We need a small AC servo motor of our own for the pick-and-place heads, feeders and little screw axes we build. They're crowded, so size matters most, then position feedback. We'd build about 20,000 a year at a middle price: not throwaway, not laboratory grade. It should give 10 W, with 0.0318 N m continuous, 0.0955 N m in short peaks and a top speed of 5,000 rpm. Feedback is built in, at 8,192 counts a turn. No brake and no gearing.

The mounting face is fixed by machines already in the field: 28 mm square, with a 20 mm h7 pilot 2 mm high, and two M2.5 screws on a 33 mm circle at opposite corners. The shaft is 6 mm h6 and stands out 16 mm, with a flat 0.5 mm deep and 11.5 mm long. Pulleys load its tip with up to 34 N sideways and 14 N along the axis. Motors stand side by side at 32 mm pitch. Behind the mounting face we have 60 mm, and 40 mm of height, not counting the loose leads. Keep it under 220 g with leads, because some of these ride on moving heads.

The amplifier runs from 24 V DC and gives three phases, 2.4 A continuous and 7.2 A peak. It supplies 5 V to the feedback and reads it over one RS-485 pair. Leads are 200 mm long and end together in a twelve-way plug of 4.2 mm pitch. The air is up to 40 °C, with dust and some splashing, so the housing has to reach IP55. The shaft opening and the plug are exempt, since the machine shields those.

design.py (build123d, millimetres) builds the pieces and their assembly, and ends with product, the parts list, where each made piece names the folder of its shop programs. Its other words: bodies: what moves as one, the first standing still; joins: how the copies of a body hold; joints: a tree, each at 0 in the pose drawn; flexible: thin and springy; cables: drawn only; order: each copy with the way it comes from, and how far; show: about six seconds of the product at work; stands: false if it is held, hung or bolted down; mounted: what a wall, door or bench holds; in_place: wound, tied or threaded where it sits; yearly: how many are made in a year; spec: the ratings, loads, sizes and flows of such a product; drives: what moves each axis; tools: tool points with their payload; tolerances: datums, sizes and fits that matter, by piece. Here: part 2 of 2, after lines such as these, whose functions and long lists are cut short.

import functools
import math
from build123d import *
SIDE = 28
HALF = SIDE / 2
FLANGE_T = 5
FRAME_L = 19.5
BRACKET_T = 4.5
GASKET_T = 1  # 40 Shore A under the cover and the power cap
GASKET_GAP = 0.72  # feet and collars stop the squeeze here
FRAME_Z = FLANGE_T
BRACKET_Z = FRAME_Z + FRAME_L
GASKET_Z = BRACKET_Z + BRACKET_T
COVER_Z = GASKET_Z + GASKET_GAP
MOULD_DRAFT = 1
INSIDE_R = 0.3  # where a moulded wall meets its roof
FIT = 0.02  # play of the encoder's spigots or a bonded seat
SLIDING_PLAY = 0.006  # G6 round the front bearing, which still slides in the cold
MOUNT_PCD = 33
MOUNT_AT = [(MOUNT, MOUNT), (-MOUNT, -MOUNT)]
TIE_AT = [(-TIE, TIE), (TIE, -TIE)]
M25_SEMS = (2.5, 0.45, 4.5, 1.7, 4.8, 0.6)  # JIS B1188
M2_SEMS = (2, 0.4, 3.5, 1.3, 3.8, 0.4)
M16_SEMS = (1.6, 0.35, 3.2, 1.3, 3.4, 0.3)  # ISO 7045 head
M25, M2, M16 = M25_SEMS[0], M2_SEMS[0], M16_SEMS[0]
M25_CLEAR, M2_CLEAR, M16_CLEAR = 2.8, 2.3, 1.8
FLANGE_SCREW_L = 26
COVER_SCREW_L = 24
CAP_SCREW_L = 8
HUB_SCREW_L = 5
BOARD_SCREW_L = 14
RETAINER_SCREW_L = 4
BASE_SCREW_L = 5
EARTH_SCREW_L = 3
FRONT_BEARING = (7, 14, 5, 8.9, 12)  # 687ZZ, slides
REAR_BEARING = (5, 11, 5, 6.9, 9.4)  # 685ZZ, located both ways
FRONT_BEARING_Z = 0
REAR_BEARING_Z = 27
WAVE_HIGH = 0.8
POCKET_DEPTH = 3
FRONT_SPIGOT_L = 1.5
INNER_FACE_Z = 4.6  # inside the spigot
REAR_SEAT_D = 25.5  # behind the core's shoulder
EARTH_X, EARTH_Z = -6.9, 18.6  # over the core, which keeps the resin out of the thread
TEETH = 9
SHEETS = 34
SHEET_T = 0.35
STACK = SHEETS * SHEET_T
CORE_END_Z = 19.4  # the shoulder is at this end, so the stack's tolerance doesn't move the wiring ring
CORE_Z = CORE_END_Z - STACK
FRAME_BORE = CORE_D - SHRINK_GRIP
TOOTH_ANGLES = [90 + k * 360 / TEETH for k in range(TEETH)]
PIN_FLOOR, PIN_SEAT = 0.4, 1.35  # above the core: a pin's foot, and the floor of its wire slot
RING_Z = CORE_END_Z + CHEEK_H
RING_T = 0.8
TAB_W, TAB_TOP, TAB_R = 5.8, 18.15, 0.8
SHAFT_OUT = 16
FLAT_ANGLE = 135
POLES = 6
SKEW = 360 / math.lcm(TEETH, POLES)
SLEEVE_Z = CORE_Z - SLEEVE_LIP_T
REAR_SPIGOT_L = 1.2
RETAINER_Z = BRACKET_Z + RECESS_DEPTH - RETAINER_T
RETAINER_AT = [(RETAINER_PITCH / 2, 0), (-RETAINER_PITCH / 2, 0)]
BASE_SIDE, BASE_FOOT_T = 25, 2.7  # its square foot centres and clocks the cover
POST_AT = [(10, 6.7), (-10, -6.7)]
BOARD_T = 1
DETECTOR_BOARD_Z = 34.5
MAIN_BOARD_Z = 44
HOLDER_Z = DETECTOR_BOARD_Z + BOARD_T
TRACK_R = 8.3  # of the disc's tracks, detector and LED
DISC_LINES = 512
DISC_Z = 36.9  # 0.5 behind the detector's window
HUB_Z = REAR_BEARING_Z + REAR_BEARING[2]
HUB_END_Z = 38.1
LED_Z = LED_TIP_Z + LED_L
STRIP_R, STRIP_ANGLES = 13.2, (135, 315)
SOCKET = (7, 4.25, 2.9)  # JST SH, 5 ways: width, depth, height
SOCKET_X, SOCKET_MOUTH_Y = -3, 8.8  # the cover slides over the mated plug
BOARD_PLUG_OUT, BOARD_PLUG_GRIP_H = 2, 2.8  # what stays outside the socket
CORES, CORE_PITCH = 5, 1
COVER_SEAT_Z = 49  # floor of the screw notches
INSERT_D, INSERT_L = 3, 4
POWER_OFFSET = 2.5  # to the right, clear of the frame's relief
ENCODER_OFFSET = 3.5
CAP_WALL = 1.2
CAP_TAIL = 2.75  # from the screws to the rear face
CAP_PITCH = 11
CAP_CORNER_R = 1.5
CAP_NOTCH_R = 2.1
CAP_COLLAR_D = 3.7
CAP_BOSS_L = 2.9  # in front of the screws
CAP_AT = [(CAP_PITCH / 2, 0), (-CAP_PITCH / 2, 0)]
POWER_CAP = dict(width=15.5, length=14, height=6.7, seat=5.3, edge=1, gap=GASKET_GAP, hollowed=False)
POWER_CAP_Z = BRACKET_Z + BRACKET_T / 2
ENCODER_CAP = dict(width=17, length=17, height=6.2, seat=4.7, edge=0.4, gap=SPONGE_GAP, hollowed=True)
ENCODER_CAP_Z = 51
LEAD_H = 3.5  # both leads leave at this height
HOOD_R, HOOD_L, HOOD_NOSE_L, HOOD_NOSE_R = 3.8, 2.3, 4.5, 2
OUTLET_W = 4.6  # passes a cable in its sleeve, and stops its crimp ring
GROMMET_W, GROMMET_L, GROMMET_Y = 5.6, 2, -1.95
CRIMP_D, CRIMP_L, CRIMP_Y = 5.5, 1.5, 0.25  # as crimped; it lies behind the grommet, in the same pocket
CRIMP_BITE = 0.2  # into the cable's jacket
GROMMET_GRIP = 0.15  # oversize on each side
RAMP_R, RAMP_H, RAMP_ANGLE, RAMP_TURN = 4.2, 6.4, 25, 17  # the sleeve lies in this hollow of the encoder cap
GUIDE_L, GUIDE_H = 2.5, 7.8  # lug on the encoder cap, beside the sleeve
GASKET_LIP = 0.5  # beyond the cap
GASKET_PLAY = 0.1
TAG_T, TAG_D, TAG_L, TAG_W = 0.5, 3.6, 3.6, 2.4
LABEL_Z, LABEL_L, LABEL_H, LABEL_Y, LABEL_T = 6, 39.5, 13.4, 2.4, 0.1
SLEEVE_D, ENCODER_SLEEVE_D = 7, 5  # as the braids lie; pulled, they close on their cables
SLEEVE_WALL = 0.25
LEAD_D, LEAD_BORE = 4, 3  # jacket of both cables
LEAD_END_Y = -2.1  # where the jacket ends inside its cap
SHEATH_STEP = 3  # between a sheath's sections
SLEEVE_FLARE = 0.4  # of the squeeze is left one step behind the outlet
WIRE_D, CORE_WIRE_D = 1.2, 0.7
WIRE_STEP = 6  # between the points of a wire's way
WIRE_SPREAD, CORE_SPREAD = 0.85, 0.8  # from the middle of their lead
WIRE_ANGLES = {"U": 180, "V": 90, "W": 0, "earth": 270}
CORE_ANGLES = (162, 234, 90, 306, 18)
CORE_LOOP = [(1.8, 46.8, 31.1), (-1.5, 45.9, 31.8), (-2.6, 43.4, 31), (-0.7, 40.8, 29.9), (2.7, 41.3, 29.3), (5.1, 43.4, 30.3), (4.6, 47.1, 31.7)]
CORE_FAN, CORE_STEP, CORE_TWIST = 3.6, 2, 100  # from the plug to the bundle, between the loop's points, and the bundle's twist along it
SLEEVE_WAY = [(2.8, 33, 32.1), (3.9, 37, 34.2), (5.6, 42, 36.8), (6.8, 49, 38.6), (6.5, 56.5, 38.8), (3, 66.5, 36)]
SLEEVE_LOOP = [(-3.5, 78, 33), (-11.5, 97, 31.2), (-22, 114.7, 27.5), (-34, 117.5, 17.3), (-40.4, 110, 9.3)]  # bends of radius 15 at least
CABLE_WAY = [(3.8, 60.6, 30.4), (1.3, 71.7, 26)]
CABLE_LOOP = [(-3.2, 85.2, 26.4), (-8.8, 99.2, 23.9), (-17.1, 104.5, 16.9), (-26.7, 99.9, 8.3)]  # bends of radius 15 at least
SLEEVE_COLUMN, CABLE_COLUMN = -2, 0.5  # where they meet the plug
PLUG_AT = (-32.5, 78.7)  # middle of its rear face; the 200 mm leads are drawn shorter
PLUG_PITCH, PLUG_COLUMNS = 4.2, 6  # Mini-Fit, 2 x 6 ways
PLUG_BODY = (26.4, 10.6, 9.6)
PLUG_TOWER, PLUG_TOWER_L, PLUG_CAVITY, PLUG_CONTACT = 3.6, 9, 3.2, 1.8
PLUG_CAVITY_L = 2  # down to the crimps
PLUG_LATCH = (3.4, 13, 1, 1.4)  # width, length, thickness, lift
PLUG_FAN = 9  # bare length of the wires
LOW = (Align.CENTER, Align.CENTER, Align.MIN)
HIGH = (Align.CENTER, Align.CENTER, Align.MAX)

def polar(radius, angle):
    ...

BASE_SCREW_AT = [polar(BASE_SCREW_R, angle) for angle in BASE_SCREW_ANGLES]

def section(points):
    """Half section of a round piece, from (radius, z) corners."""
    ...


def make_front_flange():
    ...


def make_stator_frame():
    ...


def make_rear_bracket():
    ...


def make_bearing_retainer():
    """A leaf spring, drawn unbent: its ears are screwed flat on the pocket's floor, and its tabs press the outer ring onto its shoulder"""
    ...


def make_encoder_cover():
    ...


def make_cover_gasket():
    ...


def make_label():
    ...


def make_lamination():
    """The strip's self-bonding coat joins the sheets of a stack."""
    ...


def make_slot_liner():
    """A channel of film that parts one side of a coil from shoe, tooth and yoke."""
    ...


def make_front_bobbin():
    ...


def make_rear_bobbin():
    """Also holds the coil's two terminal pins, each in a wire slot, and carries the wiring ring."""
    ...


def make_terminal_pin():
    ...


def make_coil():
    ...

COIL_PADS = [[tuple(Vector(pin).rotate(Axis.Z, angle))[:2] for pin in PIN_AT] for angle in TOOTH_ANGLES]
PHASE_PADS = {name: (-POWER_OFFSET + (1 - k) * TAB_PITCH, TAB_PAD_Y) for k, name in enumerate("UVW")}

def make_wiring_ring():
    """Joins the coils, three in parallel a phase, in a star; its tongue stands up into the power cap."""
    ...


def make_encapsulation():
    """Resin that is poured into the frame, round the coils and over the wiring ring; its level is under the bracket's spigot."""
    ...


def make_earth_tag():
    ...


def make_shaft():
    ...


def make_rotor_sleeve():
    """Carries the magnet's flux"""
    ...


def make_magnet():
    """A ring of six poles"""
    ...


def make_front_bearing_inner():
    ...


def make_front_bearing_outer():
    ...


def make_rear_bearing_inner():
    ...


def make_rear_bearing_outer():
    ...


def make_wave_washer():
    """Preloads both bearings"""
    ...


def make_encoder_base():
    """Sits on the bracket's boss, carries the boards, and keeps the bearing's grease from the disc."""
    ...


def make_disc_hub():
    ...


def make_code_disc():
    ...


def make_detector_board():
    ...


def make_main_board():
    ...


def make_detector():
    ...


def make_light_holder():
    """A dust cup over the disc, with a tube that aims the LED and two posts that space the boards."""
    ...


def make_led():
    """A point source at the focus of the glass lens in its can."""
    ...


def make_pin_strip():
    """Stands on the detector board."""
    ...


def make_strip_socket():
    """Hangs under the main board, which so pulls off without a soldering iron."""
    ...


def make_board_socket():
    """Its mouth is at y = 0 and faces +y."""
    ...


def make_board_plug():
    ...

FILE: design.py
# ---------------------------------------------------------------- caps and leads


def arch(width, y, bottom=0.0):
    """An opening for a lead, round at the top and open below, across y."""
    with BuildSketch(Plane.XZ.offset(-y)) as opening:
        with BuildLine():
            Polyline((-width / 2, LEAD_H), (-width / 2, bottom), (width / 2, bottom), (width / 2, LEAD_H))
            CenterArc((0, LEAD_H), width / 2, 0, 180)
        make_face()
    return opening.sketch


def cap_opening(width, length, z):
    """The room inside a cap at its rim"""
    front = CAP_TAIL - length + CAP_WALL
    with BuildSketch(Plane.XY.offset(z)) as room:
        with Locations((0, (front - CAP_BOSS_L) / 2)):
            RectangleRounded(width - 2 * CAP_WALL, -CAP_BOSS_L - front, 0.5)
    return room.sketch


def ramp(length, radius):
    with BuildPart() as hollow:
        with Locations(Pos(0, CAP_TAIL - length, RAMP_H) * Rot(0, 0, -RAMP_TURN) * Rot(RAMP_ANGLE - 90, 0, 0)):
            Cylinder(radius, 2 * length)
    return hollow.part


def cap_room(width, length, height, gap, hollowed):
    """Room, outlet and pocket for grommet and crimp ring, which the mould's core forms"""
    with BuildPart() as room:
        extrude(cap_opening(width, length, gap), amount=height - CAP_WALL - gap, taper=MOULD_DRAFT)
        fillet(room.edges().group_by(Axis.Z)[-1], INSIDE_R)
        if hollowed:
            add(ramp(length, RAMP_R + CAP_WALL), mode=Mode.SUBTRACT)
        extrude(arch(OUTLET_W, CAP_TAIL, gap), amount=CAP_TAIL + CAP_BOSS_L + CAP_WALL / 6)
        extrude(arch(GROMMET_W, CRIMP_Y + CRIMP_L, gap), amount=CRIMP_Y + CRIMP_L - GROMMET_Y)
    return room.part


def cap(width, length, height, seat, edge, gap, hollowed):
    with BuildPart() as shell:
        with BuildSketch(Plane.XY.offset(gap)) as plan:
            with Locations((0, CAP_TAIL - length / 2)):
                RectangleRounded(width, length, CAP_CORNER_R)
        extrude(amount=height - gap, taper=MOULD_DRAFT)
        fillet(shell.edges().group_by(Axis.Z)[-1], edge)
        # Rounded hood over the lead
        with BuildPart(mode=Mode.PRIVATE) as hood:
            with BuildSketch(Plane.XY.offset(LEAD_H)):
                Polygon((0, CAP_TAIL), (0, -HOOD_L - HOOD_NOSE_L), (HOOD_NOSE_R, -HOOD_L - HOOD_NOSE_L), (HOOD_R, -HOOD_L), (HOOD_R, CAP_TAIL), align=None)
            revolve(axis=Axis((0, 0, LEAD_H), (0, 1, 0)))
            extrude(plan.sketch, amount=LEAD_H + HOOD_R, taper=MOULD_DRAFT, mode=Mode.INTERSECT)
        add(hood.part)
        # Notches for the screws' heads, open to the rear corners
        with BuildSketch(Plane.XY.offset(seat)):
            with GridLocations(CAP_PITCH + width - 2 * CAP_NOTCH_R, 1, 2, 1):
                with Locations((0, width / 2 - CAP_NOTCH_R)):
                    RectangleRounded(width, width, CAP_NOTCH_R)
        extrude(amount=height, taper=-MOULD_DRAFT, mode=Mode.SUBTRACT)
        if hollowed:
            # Lug on the front left corner, and the hollow beside it
            with BuildPart() as guide:
                extrude(plan.sketch, amount=GUIDE_H - gap, taper=MOULD_DRAFT)
                with Locations((-width / 2, CAP_TAIL - length, 0)):
                    Box(width, 2 * GUIDE_L, GUIDE_H, align=LOW, mode=Mode.INTERSECT)
                fillet(guide.edges().group_by(Axis.Z)[-1], edge)
            add(ramp(length, RAMP_R), mode=Mode.SUBTRACT)
        add(cap_room(width, length, height, gap, hollowed), mode=Mode.SUBTRACT)
        # Collars that stand on the motor, through the gasket
        with Locations(*CAP_AT):
            Cylinder(CAP_COLLAR_D / 2, gap, align=LOW)
            Hole(M2_CLEAR / 2)
    return shell.part


def make_power_cap():
    return cap(**POWER_CAP)


def make_encoder_cap():
    return cap(**ENCODER_CAP)


def cap_gasket(width, length, **_):
    with BuildPart() as gasket:
        with BuildSketch():
            with Locations((0, CAP_TAIL - length / 2)):
                RectangleRounded(width + 2 * GASKET_LIP, length + 2 * GASKET_LIP, CAP_CORNER_R + GASKET_LIP)
            add(cap_opening(width, length, 0), mode=Mode.SUBTRACT)
            with Locations(*CAP_AT):
                Circle(CAP_COLLAR_D / 2 + GASKET_PLAY, mode=Mode.SUBTRACT)
        extrude(amount=GASKET_T)
    return gasket.part


def make_power_gasket():
    return cap_gasket(**POWER_CAP)


def make_encoder_gasket():
    return cap_gasket(**ENCODER_CAP)


def make_grommet():
    """Drawn at its free size: the cap squeezes it onto the lead and the gasket"""
    with BuildPart() as grommet:
        extrude(arch(GROMMET_W + 2 * GROMMET_GRIP, GROMMET_L, GASKET_GAP), amount=GROMMET_L)
        with BuildSketch(Plane.XZ):
            with Locations((0, LEAD_H)):
                Circle(LEAD_D / 2 - GASKET_PLAY / 2)
        extrude(amount=-GROMMET_L, mode=Mode.SUBTRACT)
    return grommet.part


AXIS = Plane(origin=(0, 0, HALF), x_dir=(-1, 0, 0), z_dir=(0, 1, 0)).location
POWER_PLACE = Pos(POWER_OFFSET, POWER_CAP_Z, SIDE)
ENCODER_PLACE = Pos(ENCODER_OFFSET, ENCODER_CAP_Z, SIDE)
PLUG_PLACE = Pos(*PLUG_AT, PLUG_BODY[2] / 2)
REAR, FRONT, ABOVE = [0, 1, 0], [0, -1, 0], [0, 0, 1]


def point(place, *xyz):
    return (place * Pos(*xyz)).position


def lead_path(cap_place, way, column):
    """The free length of a lead, from its cap's outlet to a column of the plug."""
    ends = point(cap_place, 0, CAP_TAIL, LEAD_H), point(PLUG_PLACE, column * PLUG_PITCH, PLUG_FAN, 0)
    return Edge.make_spline([ends[0], *way, ends[1]], tangents=[Vector(REAR), Vector(FRONT)], scale=False)


def stations(path, step):
    """Planes across a lead at even steps, turned as little as they can be."""
    planes, across, count = [], Vector(1, 0, 0), round(path.length / step)
    for k in range(count + 1):
        along = path.tangent_at(k / count)
        across = (across - along * across.dot(along)).normalized()
        planes.append(Plane(path.position_at(k / count), across, along))
    return planes


SLEEVE_PATH = lead_path(POWER_PLACE, SLEEVE_WAY + SLEEVE_LOOP, SLEEVE_COLUMN)
CABLE_PATH = lead_path(ENCODER_PLACE, CABLE_WAY + CABLE_LOOP, CABLE_COLUMN)


WIRE_OFFSETS = {name: Vector(*polar(WIRE_SPREAD, angle)) for name, angle in WIRE_ANGLES.items()}
CORE_OFFSETS = [Vector(*polar(CORE_SPREAD, angle)) for angle in CORE_ANGLES]


def crimped(radius):
    """(radius, y) corners of a lead's face, from the front of its crimp ring to the cap's outlet."""
    end = CRIMP_Y + CRIMP_L
    return [(radius, CRIMP_Y), (radius - CRIMP_BITE, CRIMP_Y + CRIMP_BITE), (radius - CRIMP_BITE, end - CRIMP_BITE), (radius, end), (radius, CAP_TAIL)]


def sheath(path, held, d):
    """A jacket or sleeve, d across. held: the corners of its outer and its inner face inside the cap."""
    planes = stations(path, SHEATH_STEP)
    mouth = [face[-1][0] for face in held]
    flare = [0, 1 - SLEEVE_FLARE] + [1] * (len(planes) - 2)
    outside, inside = ([Wire.make_circle(radius + part * (d / 2 - mouth[0]), plane) for part, plane in zip(flare, planes)] for radius in mouth)
    skins = [face for rings in (outside, inside) for face in Solid.make_loft(rings).faces().filter_by(GeomType.BSPLINE)]
    with BuildPart() as lead:
        add(Solid(Shell([*skins, *[Face(outside[k], [inside[k]]) for k in (0, -1)]])))
        add(planes[0].offset(-CAP_TAIL) * revolve(section([*held[0], *held[1][::-1]]), Axis.Z, mode=Mode.PRIVATE))
    return lead.part


def jacket(path):
    """Runs on through the grommet, which seals on it"""
    return sheath(path, ([(LEAD_D / 2, LEAD_END_Y), *crimped(LEAD_D / 2)], [(LEAD_BORE / 2, LEAD_END_Y), (LEAD_BORE / 2, CAP_TAIL)]), LEAD_D)


def braid(path, d):
    """Ends under the crimp ring; the weave is left smooth"""
    return sheath(path, (crimped(LEAD_D / 2 + SLEEVE_WALL), crimped(LEAD_D / 2)), d)


def make_power_cable():
    return jacket(SLEEVE_PATH)


def make_encoder_cable():
    return jacket(CABLE_PATH)


def make_braided_sleeve():
    return braid(SLEEVE_PATH, SLEEVE_D)


def make_encoder_sleeve():
    return braid(CABLE_PATH, ENCODER_SLEEVE_D)


def make_crimp_ring():
    """Grips sleeve, jacket and cores, and takes a pull on the lead to the cap's rear wall"""
    with BuildPart() as ring:
        revolve(section([(CRIMP_D / 2, CRIMP_Y), (CRIMP_D / 2, CRIMP_Y + CRIMP_L), *crimped(LEAD_D / 2 + SLEEVE_WALL - FIT)[-2::-1]]), Axis.Z)
    return ring.part


def make_lead_plug():
    """Its rear face, where the wires enter, is at y = 0"""
    width, length, thick, lift = PLUG_LATCH
    ways = GridLocations(PLUG_PITCH, PLUG_PITCH, PLUG_COLUMNS, 2)
    with BuildPart() as plug:
        Box(*PLUG_BODY, align=(Align.CENTER, Align.MAX, Align.CENTER))
        with BuildSketch(Plane.XZ.offset(PLUG_BODY[1])) as towers:
            with ways:
                Rectangle(PLUG_TOWER, PLUG_TOWER)
            # Every other tower has two corners cut off, as a key
            chamfer(towers.vertices().filter_by(lambda v: v.Y % PLUG_PITCH < 1 and (v.X // PLUG_PITCH + v.Y // PLUG_PITCH) % 2), 0.8)
            with ways:
                Rectangle(PLUG_CONTACT, PLUG_CONTACT, mode=Mode.SUBTRACT)
        extrude(amount=PLUG_TOWER_L)
        with BuildSketch(Plane.XZ):
            with ways:
                Rectangle(PLUG_CAVITY, PLUG_CAVITY)
        extrude(amount=PLUG_CAVITY_L, mode=Mode.SUBTRACT)
        with Locations((0, -PLUG_BODY[1] + thick, PLUG_BODY[2] / 2)):
            Box(width, thick, lift, align=LOW)
            with Locations((0, 0, lift)):
                Box(width, length, thick, align=LOW)
            with Locations((0, (thick - length) / 2, lift / 2)):
                Box(width, thick, lift / 2, align=LOW)
    return plug.part


# ---------------------------------------------------------------- fasteners


def screw(d, pitch, head_d, head_h, washer_d, washer_t, length):
    """A pan head screw with a cross recess; z = 0 is the face that bears on the work."""
    top, tip = washer_t + head_h, washer_t - length
    with BuildPart() as part:
        with Locations((0, 0, washer_t)):
            Cylinder(head_d / 2, head_h, align=LOW)
        fillet(part.edges().sort_by(Axis.Z)[-1], 0.55 * head_h)
        with Locations((0, 0, washer_t)):
            Cylinder(d / 2, length, align=HIGH)
        chamfer(part.edges().sort_by(Axis.Z)[0], 0.6 * pitch)
        with BuildPart():  # the spring washer, pressed flat
            Cylinder(washer_d / 2, washer_t, align=LOW)
            chamfer(edges().filter_by(GeomType.CIRCLE).sort_by(Axis.Z)[-1], washer_t / 4)
        for plane in (Plane.XZ, Plane.YZ):
            with BuildSketch(plane):
                Polygon((-0.3 * head_d, top), (-0.2 * d, top - 0.8 * head_h), (0.2 * d, top - 0.8 * head_h), (0.3 * head_d, top), align=None)
            extrude(amount=0.12 * d, both=True, mode=Mode.SUBTRACT)
        with Locations((0, 0, top)):
            Cone(0.1 * d, 0.34 * d, 0.8 * head_h, align=HIGH, mode=Mode.SUBTRACT)
    return part.part


def make_flange_screw():
    return screw(*M25_SEMS, FLANGE_SCREW_L)


def make_cover_screw():
    return screw(*M2_SEMS, COVER_SCREW_L)


def make_cap_screw():
    return screw(*M2_SEMS, CAP_SCREW_L)


def make_hub_screw():
    return screw(*M2_SEMS, HUB_SCREW_L)


def make_board_screw():
    return screw(*M16_SEMS, BOARD_SCREW_L)


def make_retainer_screw():
    return screw(*M16_SEMS, RETAINER_SCREW_L)


def make_base_screw():
    return screw(*M16_SEMS, BASE_SCREW_L)


def make_earth_screw():
    return screw(*M16_SEMS, EARTH_SCREW_L)


def make_insert():
    with BuildPart() as insert:
        Cylinder(INSERT_D / 2, INSERT_L, align=HIGH)
        Hole(M2 / 2)
    return insert.part


def at(z, x=0, y=0, turn=0):
    """A place in the motor, with the piece's z rearwards."""
    return AXIS * Location((x, y, z), (0, 0, turn))


FORWARD = Rot(180, 0, 0)
EARTH_PLACE = Pos(-EARTH_X, EARTH_Z, SIDE)
SOCKET_PLACE = at(MAIN_BOARD_Z + BOARD_T, SOCKET_X, SOCKET_MOUTH_Y)
BOARD_PLUG_PLACE = SOCKET_PLACE * Pos(0, BOARD_PLUG_OUT, SOCKET[2] / 2)

if __name__ == "__main__":
    lamination, liner, coil, pin = make_lamination(), make_slot_liner(), make_coil(), make_terminal_pin()
    front_bobbin, rear_bobbin, grommet, crimp_ring = make_front_bobbin(), make_rear_bobbin(), make_grommet(), make_crimp_ring()
    flange_screw, cover_screw, cap_screw = make_flange_screw(), make_cover_screw(), make_cap_screw()
    board_screw, retainer_screw, base_screw = make_board_screw(), make_retainer_screw(), make_base_screw()
    insert, pin_strip, strip_socket = make_insert(), make_pin_strip(), make_strip_socket()
    assembly = Compound(children=[
        at(0) * make_front_flange(),  # Front flange-1
        at(FRAME_Z) * make_stator_frame(),  # Stator frame-1
        at(BRACKET_Z) * make_rear_bracket(),  # Rear bracket-1
        at(GASKET_Z) * make_cover_gasket(),  # Cover gasket-1
        at(COVER_Z) * make_encoder_cover(),  # Encoder cover-1
        at(LABEL_Z, -HALF, LABEL_Y) * make_label(),  # Label-1
        *[at(CORE_Z + k * SHEET_T, turn=angle) * lamination for angle in TOOTH_ANGLES for k in range(SHEETS)],  # Lamination
        *[at(CORE_Z, turn=angle) * FORWARD * front_bobbin for angle in TOOTH_ANGLES],  # Front bobbin
        *[at(CORE_END_Z, turn=angle) * rear_bobbin for angle in TOOTH_ANGLES],  # Rear bobbin
        *[at(CORE_Z + STACK / 2, turn=angle) * side * liner for angle in TOOTH_ANGLES for side in (Location(), FORWARD)],  # Slot liner
        *[at(CORE_END_Z + PIN_FLOOR, x, y) * pin for pair in COIL_PADS for x, y in pair],  # Terminal pin
        *[at(CORE_Z, turn=angle) * coil for angle in TOOTH_ANGLES],  # Coil
        at(RING_Z) * make_wiring_ring(),  # Wiring ring-1
        at(CORE_Z) * make_encapsulation(),  # Encapsulation-1
        at(0, turn=FLAT_ANGLE) * make_shaft(),  # Shaft-1
        at(SLEEVE_Z) * make_rotor_sleeve(),  # Rotor sleeve-1
        at(CORE_Z) * make_magnet(),  # Magnet-1
        at(FRONT_BEARING_Z - WAVE_HIGH) * make_wave_washer(),  # Wave washer-1
        at(FRONT_BEARING_Z) * make_front_bearing_inner(),  # Front bearing inner-1
        at(FRONT_BEARING_Z) * make_front_bearing_outer(),  # Front bearing outer-1
        at(REAR_BEARING_Z) * make_rear_bearing_inner(),  # Rear bearing inner-1
        at(REAR_BEARING_Z) * make_rear_bearing_outer(),  # Rear bearing outer-1
        at(RETAINER_Z) * make_bearing_retainer(),  # Bearing retainer-1
        at(GASKET_Z) * make_encoder_base(),  # Encoder base-1
        at(DETECTOR_BOARD_Z) * make_detector_board(),  # Detector board-1
        at(HOLDER_Z, 0, -TRACK_R) * make_detector(),  # Detector-1
        at(HUB_Z) * make_disc_hub(),  # Disc hub-1
        at(DISC_Z) * make_code_disc(),  # Code disc-1
        at(HOLDER_Z) * make_light_holder(),  # Light holder-1
        at(LED_Z, 0, -TRACK_R) * FORWARD * make_led(),  # LED-1
        *[at(HOLDER_Z, *polar(STRIP_R, angle), angle) * pin_strip for angle in STRIP_ANGLES],  # Pin strip
        *[at(MAIN_BOARD_Z, *polar(STRIP_R, angle), angle) * strip_socket for angle in STRIP_ANGLES],  # Strip socket
        at(MAIN_BOARD_Z) * make_main_board(),  # Main board-1
        SOCKET_PLACE * make_board_socket(),  # Board socket-1
        BOARD_PLUG_PLACE * make_board_plug(),  # Board plug-1
        EARTH_PLACE * make_earth_tag(),  # Earth tag-1
        POWER_PLACE * make_power_gasket(),  # Power gasket-1
        POWER_PLACE * make_power_cap(),  # Power cap-1
        ENCODER_PLACE * make_encoder_gasket(),  # Encoder gasket-1
        ENCODER_PLACE * make_encoder_cap(),  # Encoder cap-1
        *[place * Pos(0, GROMMET_Y, 0) * grommet for place in (POWER_PLACE, ENCODER_PLACE)],  # Grommet
        *[place * Location((0, 0, LEAD_H), (-90, 0, 0)) * crimp_ring for place in (POWER_PLACE, ENCODER_PLACE)],  # Crimp ring
        Location() * make_power_cable(),  # Power cable-1
        Location() * make_braided_sleeve(),  # Braided sleeve-1
        Location() * make_encoder_cable(),  # Encoder cable-1
        Location() * make_encoder_sleeve(),  # Encoder sleeve-1
        PLUG_PLACE * make_lead_plug(),  # Lead plug-1
        *[at(POCKET_DEPTH, x, y, 20) * FORWARD * flange_screw for x, y in TIE_AT],  # Flange screw
        *[at(COVER_SEAT_Z, x, y) * cover_screw for x, y in MOUNT_AT],  # Cover screw
        *[POWER_PLACE * Pos(x, y, POWER_CAP["seat"]) * cap_screw for x, y in CAP_AT],  # Cap screw
        *[ENCODER_PLACE * Pos(x, y, ENCODER_CAP["seat"]) * cap_screw for x, y in CAP_AT],  # Cap screw
        *[ENCODER_PLACE * Pos(x, y, 0) * insert for x, y in CAP_AT],  # Insert
        *[at(RETAINER_Z, x, y) * FORWARD * retainer_screw for x, y in RETAINER_AT],  # Retainer screw
        *[at(GASKET_Z + BASE_FOOT_T, x, y) * base_screw for x, y in BASE_SCREW_AT],  # Base screw
        *[at(MAIN_BOARD_Z + BOARD_T, x, y) * board_screw for x, y in POST_AT],  # Board screw
        at(HUB_END_Z) * make_hub_screw(),  # Hub screw-1
        EARTH_PLACE * Pos(0, 0, TAG_T) * make_earth_screw(),  # Earth screw-1
    ])


# ---------------------------------------------------------------- wiring


def through(*steps):
    return [["stator", list(place), list(Vector(way).normalized())] for place, way in steps]


def wire(d, finish, lead_in, path, offset, column, row):
    """One wire: its first steps under the cap, then along its lead, then into its way of the plug."""
    planes = stations(path, WIRE_STEP)
    inside = [(plane.from_local_coords(offset), plane.z_dir) for plane in [planes[0].offset(LEAD_END_Y - CAP_TAIL), *planes]]
    crimp = point(PLUG_PLACE, column * PLUG_PITCH, -PLUG_CAVITY_L, row * PLUG_PITCH)
    return {"d": d, "finish": finish, "through": through(*lead_in, *inside, (crimp, FRONT))}


def power_wire(name, finish, column, row):
    """The phases go through the tongue's holes and are soldered from its open front; the earth passes over it, to its tag."""
    if name == "earth":
        tag, over = point(EARTH_PLACE, -TAG_L, 0, TAG_T), point(AXIS, -POWER_OFFSET, TAB_TOP + WIRE_D / 2 + GASKET_PLAY / 2, RING_Z + RING_T / 2)
        lead_in = [(tag, ABOVE), (over, REAR)]
    else:
        offset = WIRE_OFFSETS[name]
        pad, mouth = point(AXIS, *PHASE_PADS[name], RING_Z + RING_T), point(POWER_PLACE, offset.X, LEAD_END_Y, LEAD_H - offset.Y)
        lead_in = [(pad, 2 * (mouth - pad).normalized() - Vector(REAR))]
    return wire(WIRE_D, finish, lead_in, SLEEVE_PATH, WIRE_OFFSETS[name], column, row)


def encoder_core(k, finish, column, row):
    """From the board's plug up through the cover's window, and round the service loop to the jacket."""
    pin = point(BOARD_PLUG_PLACE, ((CORES - 1) / 2 - k) * CORE_PITCH, 0, 0)
    ends = point(BOARD_PLUG_PLACE, 0, CORE_FAN, 0), point(ENCODER_PLACE, 0, LEAD_END_Y, LEAD_H)
    planes = stations(Edge.make_spline([ends[0], *CORE_LOOP, ends[1]], tangents=[Vector(ABOVE), Vector(REAR)], scale=False), CORE_STEP)[:-1]
    loop = [(plane.from_local_coords(CORE_OFFSETS[k].rotate(Axis.Z, CORE_TWIST * n / len(planes))), plane.z_dir) for n, plane in enumerate(planes)]
    return wire(CORE_WIRE_D, finish, [(pin, ABOVE), *loop], CABLE_PATH, CORE_OFFSETS[k], column, row)

def copies(name, count, first=1):
    return [f"{name}-{first + k}" for k in range(count)]


def made(folder, material, finish):
    return {"folder": folder, "material": material, "finish": finish}


def bought(name, material, finish, grams, **more):
    return {"bought": name, "material": material, "finish": finish, "grams": grams, **more}


def sems(size, length, grams):
    d, pitch, *_, washer_t = size
    return bought(f"pan head screw with captive spring washer M{d:g}x{length}", "steel", "nickel", grams, threads=[{"male": True, "d": d, "pitch": pitch, "from": [0, 0, 0], "to": [0, 0, washer_t - length]}])


def sideways(angle):
    """Square to the shaft at the given angle, in the product's frame."""
    return list(point(AXIS, *polar(1, angle), 0) - point(AXIS, 0, 0, 0))


def put(*names, way=None, travel=40):
    return {"put": list(names), **({"from": way, "travel": travel} if way else {})}


def lead(name, cable, sleeve, k):
    """A lead is made up at the bench."""
    return {"group": name, "steps": [put(cable), {"put": [sleeve], "in_place": "threaded"}, put(f"Crimp ring-{k}", way=FRONT, travel=6), put(f"Grommet-{k}", way=FRONT, travel=4)]}


BLACK = "#1b2126 plastic"
BLACK_PAINT = "#1b2126 paint"
SEGMENTS = [copies("Lamination", SHEETS, 1 + k * SHEETS) for k in range(TEETH)]
LINERS, PINS = ([copies(name, 2, 1 + 2 * k) for k in range(TEETH)] for name in ("Slot liner", "Terminal pin"))
TIP = [0, -SHAFT_OUT, HALF]
TOP_RPM = 5000

product = {
    "name": "AC servo motor, 10 W, 28 mm flange",
    "yearly": 20000,
    "pieces": {
        "Front flange": made("front_flange", "aluminium A380", "aluminium"),
        "Stator frame": made("stator_frame", "sintered steel", BLACK_PAINT),
        "Rear bracket": made("rear_bracket", "sintered steel", BLACK_PAINT),
        "Encoder base": made("encoder_base", "zinc", "zinc"),
        "Encoder cover": made("encoder_cover", "PBT-GF30 V0", BLACK),
        "Power cap": made("power_cap", "PBT-GF30 V0", BLACK),
        "Encoder cap": made("encoder_cap", "PBT-GF30 V0", BLACK),
        "Light holder": made("light_holder", "PBT-GF30 V0", "black plastic"),
        "Cover gasket": made("cover_gasket", "rubber NBR", "black rubber"),
        "Power gasket": made("power_gasket", "rubber NBR", "black rubber"),
        "Encoder gasket": made("encoder_gasket", "foam", "black rubber"),
        "Grommet": made("grommet", "rubber NBR", "black rubber"),
        "Lamination": made("lamination", "electrical steel M270-35A", "steel"),
        "Front bobbin": made("front_bobbin", "PA6 V0", "white plastic"),
        "Rear bobbin": made("rear_bobbin", "PA6 V0", "white plastic"),
        "Wiring ring": made("wiring_ring", "FR4", "green"),
        "Detector board": made("detector_board", "FR4", "green"),
        "Main board": made("main_board", "FR4", "green"),
        "Shaft": made("shaft", "stainless steel 420", "stainless steel"),
        "Rotor sleeve": made("rotor_sleeve", "free-cutting steel 11SMnPb30", "steel"),
        "Disc hub": made("disc_hub", "aluminium 6061-T6", "aluminium"),
        "Bearing retainer": made("bearing_retainer", "stainless spring steel 301", "stainless steel") | {"flexible": True},
        "Earth tag": made("earth_tag", "brass C260", "tin"),
        "Coil": bought("enamelled copper wire 0.25 mm, grade 1, class F, wound to a coil of 48 turns", "copper", "copper", 0.8),
        "Slot liner": bought("slot insulation off the roll, polyester film 0.125 x 12.5, class F, creased and cut as it goes in", "PET", "white plastic", 0.015),
        "Encapsulation": bought("heat-conducting epoxy potting resin, thin-flowing, class F", "epoxy resin", "dark grey plastic", 2.2),
        "Terminal pin": bought("tinned terminal pin 0.5 x 2.9, pointed, with a knurled foot, 3 A", "phosphor bronze", "tin", 0.005),
        "Magnet": bought(f"neodymium radial ring magnet N35SH 14.5 x 11.5 x 12, {POLES} poles skewed {SKEW:g} degrees from end to end, rotor", "neodymium", "nickel", 5.5),
        "Front bearing inner": bought("ball bearing 687ZZ 7 x 14 x 5", "bearing steel", "steel", 0.9),
        "Front bearing outer": bought("ball bearing 687ZZ 7 x 14 x 5", "bearing steel", "steel", 2.1),
        "Rear bearing inner": {"bought": "BEARING 685"},
        "Rear bearing outer": {"bought": "BEARING 685"},
        "Wave washer": bought("wave spring washer for bearing 687, 13.6 x 11.6 x 0.2, 1.3 high, 33 N/mm", "spring steel", "bright steel", 0.07, flexible=True),
        "Code disc": bought(f"encoder code disc 19.5 x 7 x 1, chrome on glass, {DISC_LINES} lines with index, commutation tracks and centring circle", "glass", "clear", 0.7),
        "Detector": bought(f"optical encoder phased-array detector 5 V for {DISC_LINES} lines, with its own reticle and fourfold interpolation, clear DFN-8", "epoxy", "dark grey plastic", 0.03),
        "LED": bought("point-source infrared encoder LED 850 nm 20 mA, TO-46 with collimating glass lens, beam parallel within 2 degrees", "steel", "gold", 0.3),
        "Pin strip": bought("pin header 1x4, 1.27 mm pitch, 9 mm pins, 1 A", "brass", "gold", 0.07),
        "Strip socket": bought("socket header 1x4, 1.27 mm pitch, 4.3 mm high, 1 A", "nylon", "black plastic", 0.1),
        "Board socket": bought("connector socket JST SM05B-SRSS-TB, 5 ways, 1 A", "nylon", "white plastic", 0.1),
        "Board plug": bought("connector plug JST SHR-05V-S, 5 ways, keyed, 1 A", "nylon", "white plastic", 0.05),
        # The leads' grams are those of their full 200 mm, with the wires inside
        "Power cable": bought("power cable 200 mm: four wires of 0.5 mm2 in a 4 mm jacket", "rubber", "black rubber", 7.5),
        "Encoder cable": bought("encoder cable 200 mm: two pairs, shield and drain in a 4 mm jacket", "rubber", "black rubber", 5),
        "Braided sleeve": bought("expandable polyester braid 200 mm, 7 mm, closes to 3 mm, wall 0.25", "fabric", "black fabric", 1.5),
        "Encoder sleeve": bought("expandable polyester braid 200 mm, 5 mm, closes to 3 mm, wall 0.25", "fabric", "black fabric", 1),
        "Crimp ring": bought("tinned copper crimp ferrule 4.6 x 5.9 x 1.5, crimped to 5.5", "copper", "tin", 0.14),
        "Lead plug": bought("connector plug Mini-Fit 5557-12R, 12 ways, keyed, 9 A", "nylon", "white plastic", 5),
        "Label": bought("self-adhesive label, silver polyester film", "PET", "#a9b8d0 plastic", 0.07, flexible=True),
        "Flange screw": sems(M25_SEMS, FLANGE_SCREW_L, 1.1),
        "Cover screw": sems(M2_SEMS, COVER_SCREW_L, 0.6),
        "Cap screw": sems(M2_SEMS, CAP_SCREW_L, 0.3),
        "Hub screw": sems(M2_SEMS, HUB_SCREW_L, 0.2),
        "Board screw": sems(M16_SEMS, BOARD_SCREW_L, 0.23),
        "Retainer screw": sems(M16_SEMS, RETAINER_SCREW_L, 0.12),
        "Base screw": sems(M16_SEMS, BASE_SCREW_L, 0.13),
        "Earth screw": sems(M16_SEMS, EARTH_SCREW_L, 0.11),
        "Insert": {"bought": f"INSERT M2x{INSERT_L}"},
    },
    "bodies": {
        "stator": ["Stator frame-1"],
        "rotor": ["Shaft-1", "Rotor sleeve-1", "Magnet-1", "Front bearing inner-1", "Rear bearing inner-1", "Disc hub-1", "Code disc-1", "Hub screw-1"],
    },
    "joins": [
        *[[sheet, next_sheet, "glue"] for stack in SEGMENTS for sheet, next_sheet in zip(stack, stack[1:])],
        *[[f"Coil-{k + 1}", name, "tie"] for k in range(TEETH) for name in (f"Front bobbin-{k + 1}", f"Rear bobbin-{k + 1}", *LINERS[k])],
        # A pin's knurl bites into its hole, and is drawn plain
        *[[name, f"Rear bobbin-{k + 1}", "press"] for k in range(TEETH) for name in PINS[k]],
        *[[name, other, "solder"] for k in range(TEETH) for name in PINS[k] for other in (f"Coil-{k + 1}", "Wiring ring-1")],
        # The frame's shrink fit holds the nine stacks as an arch; the resin bonds them to it as well
        *[["Encapsulation-1", name, "glue"] for name in ("Stator frame-1", "Wiring ring-1", *copies("Coil", TEETH), *[stack[0] for stack in SEGMENTS])],
        ["Rotor sleeve-1", "Shaft-1", "glue"],
        # Silicone adhesive, cured at 120 C: hotter than the rotor runs, so the steel never swells against the ring
        ["Magnet-1", "Rotor sleeve-1", "glue"],
        ["Front bearing inner-1", "Shaft-1", "press"],
        ["Rear bearing inner-1", "Shaft-1", "press"],
        ["Code disc-1", "Disc hub-1", "glue"],
        ["Detector-1", "Detector board-1", "solder"],
        *[[name, "Detector board-1", "solder"] for name in copies("Pin strip", 2)],
        *[[name, "Main board-1", "solder"] for name in copies("Strip socket", 2)],
        ["LED-1", "Main board-1", "solder"],
        ["Board socket-1", "Main board-1", "solder"],
        # Plugs are held by their sprung contacts and pull out again
        *[[f"Pin strip-{k}", f"Strip socket-{k}", "press"] for k in (1, 2)],
        ["Board plug-1", "Board socket-1", "press"],
        # The inserts are knurled and set hot into holes a little under their size
        *[[name, "Encoder cover-1", "press"] for name in copies("Insert", 2)],
        ["Crimp ring-1", "Braided sleeve-1", "crimp"],
        ["Crimp ring-2", "Encoder sleeve-1", "crimp"],
        ["Braided sleeve-1", "Power cable-1", "crimp"],
        ["Encoder sleeve-1", "Encoder cable-1", "crimp"],
        ["Label-1", "Stator frame-1", "glue"],
        ["Label-1", "Encoder cover-1", "glue"],
    ],
    "joints": [{"name": "shaft", "type": "hinge", "on": "stator", "moves": "rotor", "at": [0, 0, HALF], "axis": FRONT}],
    # 0.0135 N m an ampere when hot, with the skew: rated torque takes under 2.4 A, peak torque under 7.2 A
    "drives": [{"joint": "shaft", "by": ["Coil-1", "Magnet-1"], "rated": 0.0318, "peak": 0.0955, "speed": TOP_RPM * 6, "brake": False}],
    "tools": [{"on": "Shaft-1", "at": TIP, "payload_kg": 3.4}],
    # Rails, both from the amplifier in the machine's cabinet (24 V DC in), through the twelve-way plug:
    #   three-phase PWM, 24 V, 2.4 A rated and 7.2 A peak: wires U, V, W of 0.5 mm2 to the wiring ring and the coils;
    #     the earth wire goes to the tag on the frame
    #   5 V, 50 mA and 80 mA while it sends: two cores of the encoder cable to the main board, which feeds the LED and, by the pin strips, the detector
    # The position goes back on one RS-485 pair at 1 Mbit/s; the fifth core is the shield's drain.
    # There is no brake, fan or stop button: the machine's emergency stop cuts the amplifier's supply.
    "cables": [
        power_wire("U", "red plastic", -2.5, 0.5),
        power_wire("V", "white plastic", -2.5, -0.5),
        power_wire("W", "black plastic", -1.5, -0.5),
        power_wire("earth", "green plastic", -1.5, 0.5),
        encoder_core(0, "red plastic", -0.5, 0.5),
        encoder_core(1, "black plastic", -0.5, -0.5),
        encoder_core(2, "blue plastic", 0.5, 0.5),
        encoder_core(3, "white plastic", 0.5, -0.5),
        encoder_core(4, "grey plastic", 1.5, 0.5),
    ],
    "order": [
        put("Stator frame-1"),
        *[{"group": f"tooth {k + 1}", "steps": [
            put(SEGMENTS[k][0]),
            *[put(sheet, way=REAR, travel=2) for sheet in SEGMENTS[k][1:]],
            put(f"Front bobbin-{k + 1}", way=FRONT, travel=3),
            put(f"Rear bobbin-{k + 1}", way=REAR, travel=3),
            put(*PINS[k], way=REAR, travel=4),
            *[put(name, way=sideways(angle + side), travel=5) for name, side in zip(LINERS[k], (90, -90))],
            # The winder strips both ends, wraps them round the pins' tips and pushes the wraps down; a fine iron solders each through its slot's open side
            {"put": [f"Coil-{k + 1}"], "in_place": "wound"},
        ]} for k, angle in enumerate(TOOTH_ANGLES)],
        # The teeth are closed round a mandrel, which clocks them to the hot frame and holds them until it grips
        {"group": "wound core", "steps": [put("@tooth 1"), *[put(f"@tooth {k + 1}", way=sideways(angle), travel=8) for k, angle in enumerate(TOOTH_ANGLES) if k]]},
        put("@wound core", way=FRONT, travel=22),
        put("Wiring ring-1", way=REAR, travel=5),
        # The frame stands front down on a stepped PTFE plug, with a mandrel in the bore, a stud in the earth thread, and a slit
        # silicone pad clamped over the notch round the tongue; a PTFE ring, wider than the bracket's spigot, fills the rear seat
        # down to the resin's level, so that none climbs the seat; a weighed shot is poured under vacuum, and sets level
        {"put": ["Encapsulation-1"], "in_place": "poured"},
        {"group": "bracket", "steps": [
            put("Rear bracket-1"),
            put("Rear bearing inner-1", "Rear bearing outer-1", way=FRONT, travel=12),
            put("Bearing retainer-1", way=FRONT, travel=8),
            put(*copies("Retainer screw", 2), way=FRONT, travel=10),
        ]},
        # Both bearings go on at the bench press, each by a tube on its inner ring: the rear one's passes the bracket's opening
        {"group": "rotor", "steps": [
            put("Shaft-1"),
            put("Rotor sleeve-1", way=REAR, travel=32),
            put("Magnet-1", way=REAR, travel=32),
            put("Front bearing inner-1", "Front bearing outer-1", way=FRONT, travel=24),
            put("@bracket", way=REAR, travel=15),
        ]},
        put("@rotor", way=REAR, travel=42),  # between centres, which keep the magnet off the teeth; nothing is pressed here
        put("Wave washer-1", way=FRONT, travel=20),
        put("Front flange-1", way=FRONT, travel=25),
        put(*copies("Flange screw", 2), way=FRONT, travel=32),
        put("Encoder base-1", way=REAR, travel=10),
        put(*copies("Base screw", 2), way=REAR, travel=10),
        {"group": "detector", "steps": [
            put("Detector board-1"),
            put("Detector-1", way=REAR, travel=5),
            put(*copies("Pin strip", 2), way=REAR, travel=5),
        ]},
        put("@detector", way=REAR, travel=10),
        put("Disc hub-1", way=REAR, travel=18),
        put("Hub screw-1", way=REAR, travel=15),  # at any angle, with the shaft held by its flat
        # The disc floats on UV adhesive: it is centred to 0.005 under a camera, turned to the rotor, which probes on the tongue hold by current, and cured
        put("Code disc-1", way=REAR, travel=10),
        put("Light holder-1", way=REAR, travel=15),
        {"group": "controller", "steps": [
            put("Main board-1"),
            put("Board socket-1", way=REAR, travel=5),
            put("LED-1", *copies("Strip socket", 2), way=FRONT, travel=6),
        ]},
        put("@controller", way=REAR, travel=10),
        put(*copies("Board screw", 2), way=REAR, travel=20),
        put("Cover gasket-1", way=REAR, travel=22),
        put("Board plug-1", way=ABOVE, travel=8),  # on the open board, with its cores through the cover's window; they are drawn back as the cover goes on
        {"group": "cover", "steps": [put("Encoder cover-1"), put(*copies("Insert", 2), way=ABOVE, travel=8)]},
        put("@cover", way=REAR, travel=24),
        put(*copies("Cover screw", 2), way=REAR, travel=32),
        put("Power gasket-1", "Encoder gasket-1", way=ABOVE, travel=8),
        lead("encoder lead", "Encoder cable-1", "Encoder sleeve-1", 2),
        put("@encoder lead", way=ABOVE, travel=10),
        put("Encoder cap-1", way=ABOVE, travel=10),  # over the cores' loop, which lies inside the gasket
        put(*copies("Cap screw", 2, 3), way=ABOVE, travel=12),
        lead("power lead", "Power cable-1", "Braided sleeve-1", 1),
        put("@power lead", way=ABOVE, travel=10),
        put("Earth tag-1", way=ABOVE, travel=8),  # soldered to its wire beforehand
        put("Earth screw-1", way=ABOVE, travel=8),
        put("Power cap-1", way=ABOVE, travel=12),
        put(*copies("Cap screw", 2), way=ABOVE, travel=12),
        put("Lead plug-1", way=ABOVE, travel=40),  # its crimped wires are pushed in from behind
        put("Label-1", way=[1, 0, 0], travel=5),
    ],
    "show": [
        {"move": {"shaft": 90}, "seconds": 0.7},
        {"move": {"shaft": 180}, "seconds": 0.7},
        {"move": {"shaft": 720}, "seconds": 1.6},
        {"move": {"shaft": 540}, "seconds": 0.8},
        {"move": {"shaft": 0}, "seconds": 2.2, "steady": True},
    ],
    # The fits that centre the rotor in the core: each piece's seat and spigot, or two seats, are cut in one chucking
    "tolerances": {
        "Front flange": {"features": [
            {"at": [(FRONT_BEARING[1] + SLIDING_PLAY) / 2, 0, INNER_FACE_Z / 2], "size": "H6"},
            {"at": [FRAME_BORE / 2, 0, FLANGE_T + FRONT_SPIGOT_L / 2], "size": "h6"},
        ]},
        "Stator frame": {"features": [
            {"at": [FRAME_BORE / 2, 0, FRONT_SPIGOT_L], "size": "H6"},
            {"at": [REAR_SEAT_D / 2, 0, FRAME_L - REAR_SPIGOT_L], "size": "H6"},
        ]},
        "Rear bracket": {"features": [
            {"at": [REAR_SEAT_D / 2, 0, -REAR_SPIGOT_L / 2], "size": "h6"},
            {"at": [REAR_BEARING[1] / 2, 0, BRACKET_T], "size": "H6"},
        ]},
    },
    "spec": {
        "grams": 190,
        "volts": 24,
        "watts": 10,
        "ip": 55,  # but for shaft gap and plug; the sealant on the frame's joints and the flange screws' threads isn't drawn
        "mates": [["Front flange-1", f"PCD {MOUNT_PCD}"]],
        "loads": [
            {"on": "Shaft-1", "newtons": 34, "way": [0, 0, -1], "at": TIP},
            {"on": "Shaft-1", "newtons": 14, "way": FRONT, "at": TIP},
            {"joint": "shaft", "newton_metres": 0.0955},
        ],
    },
    "stands": False,
    "mounted": ["Front flange-1"],
}
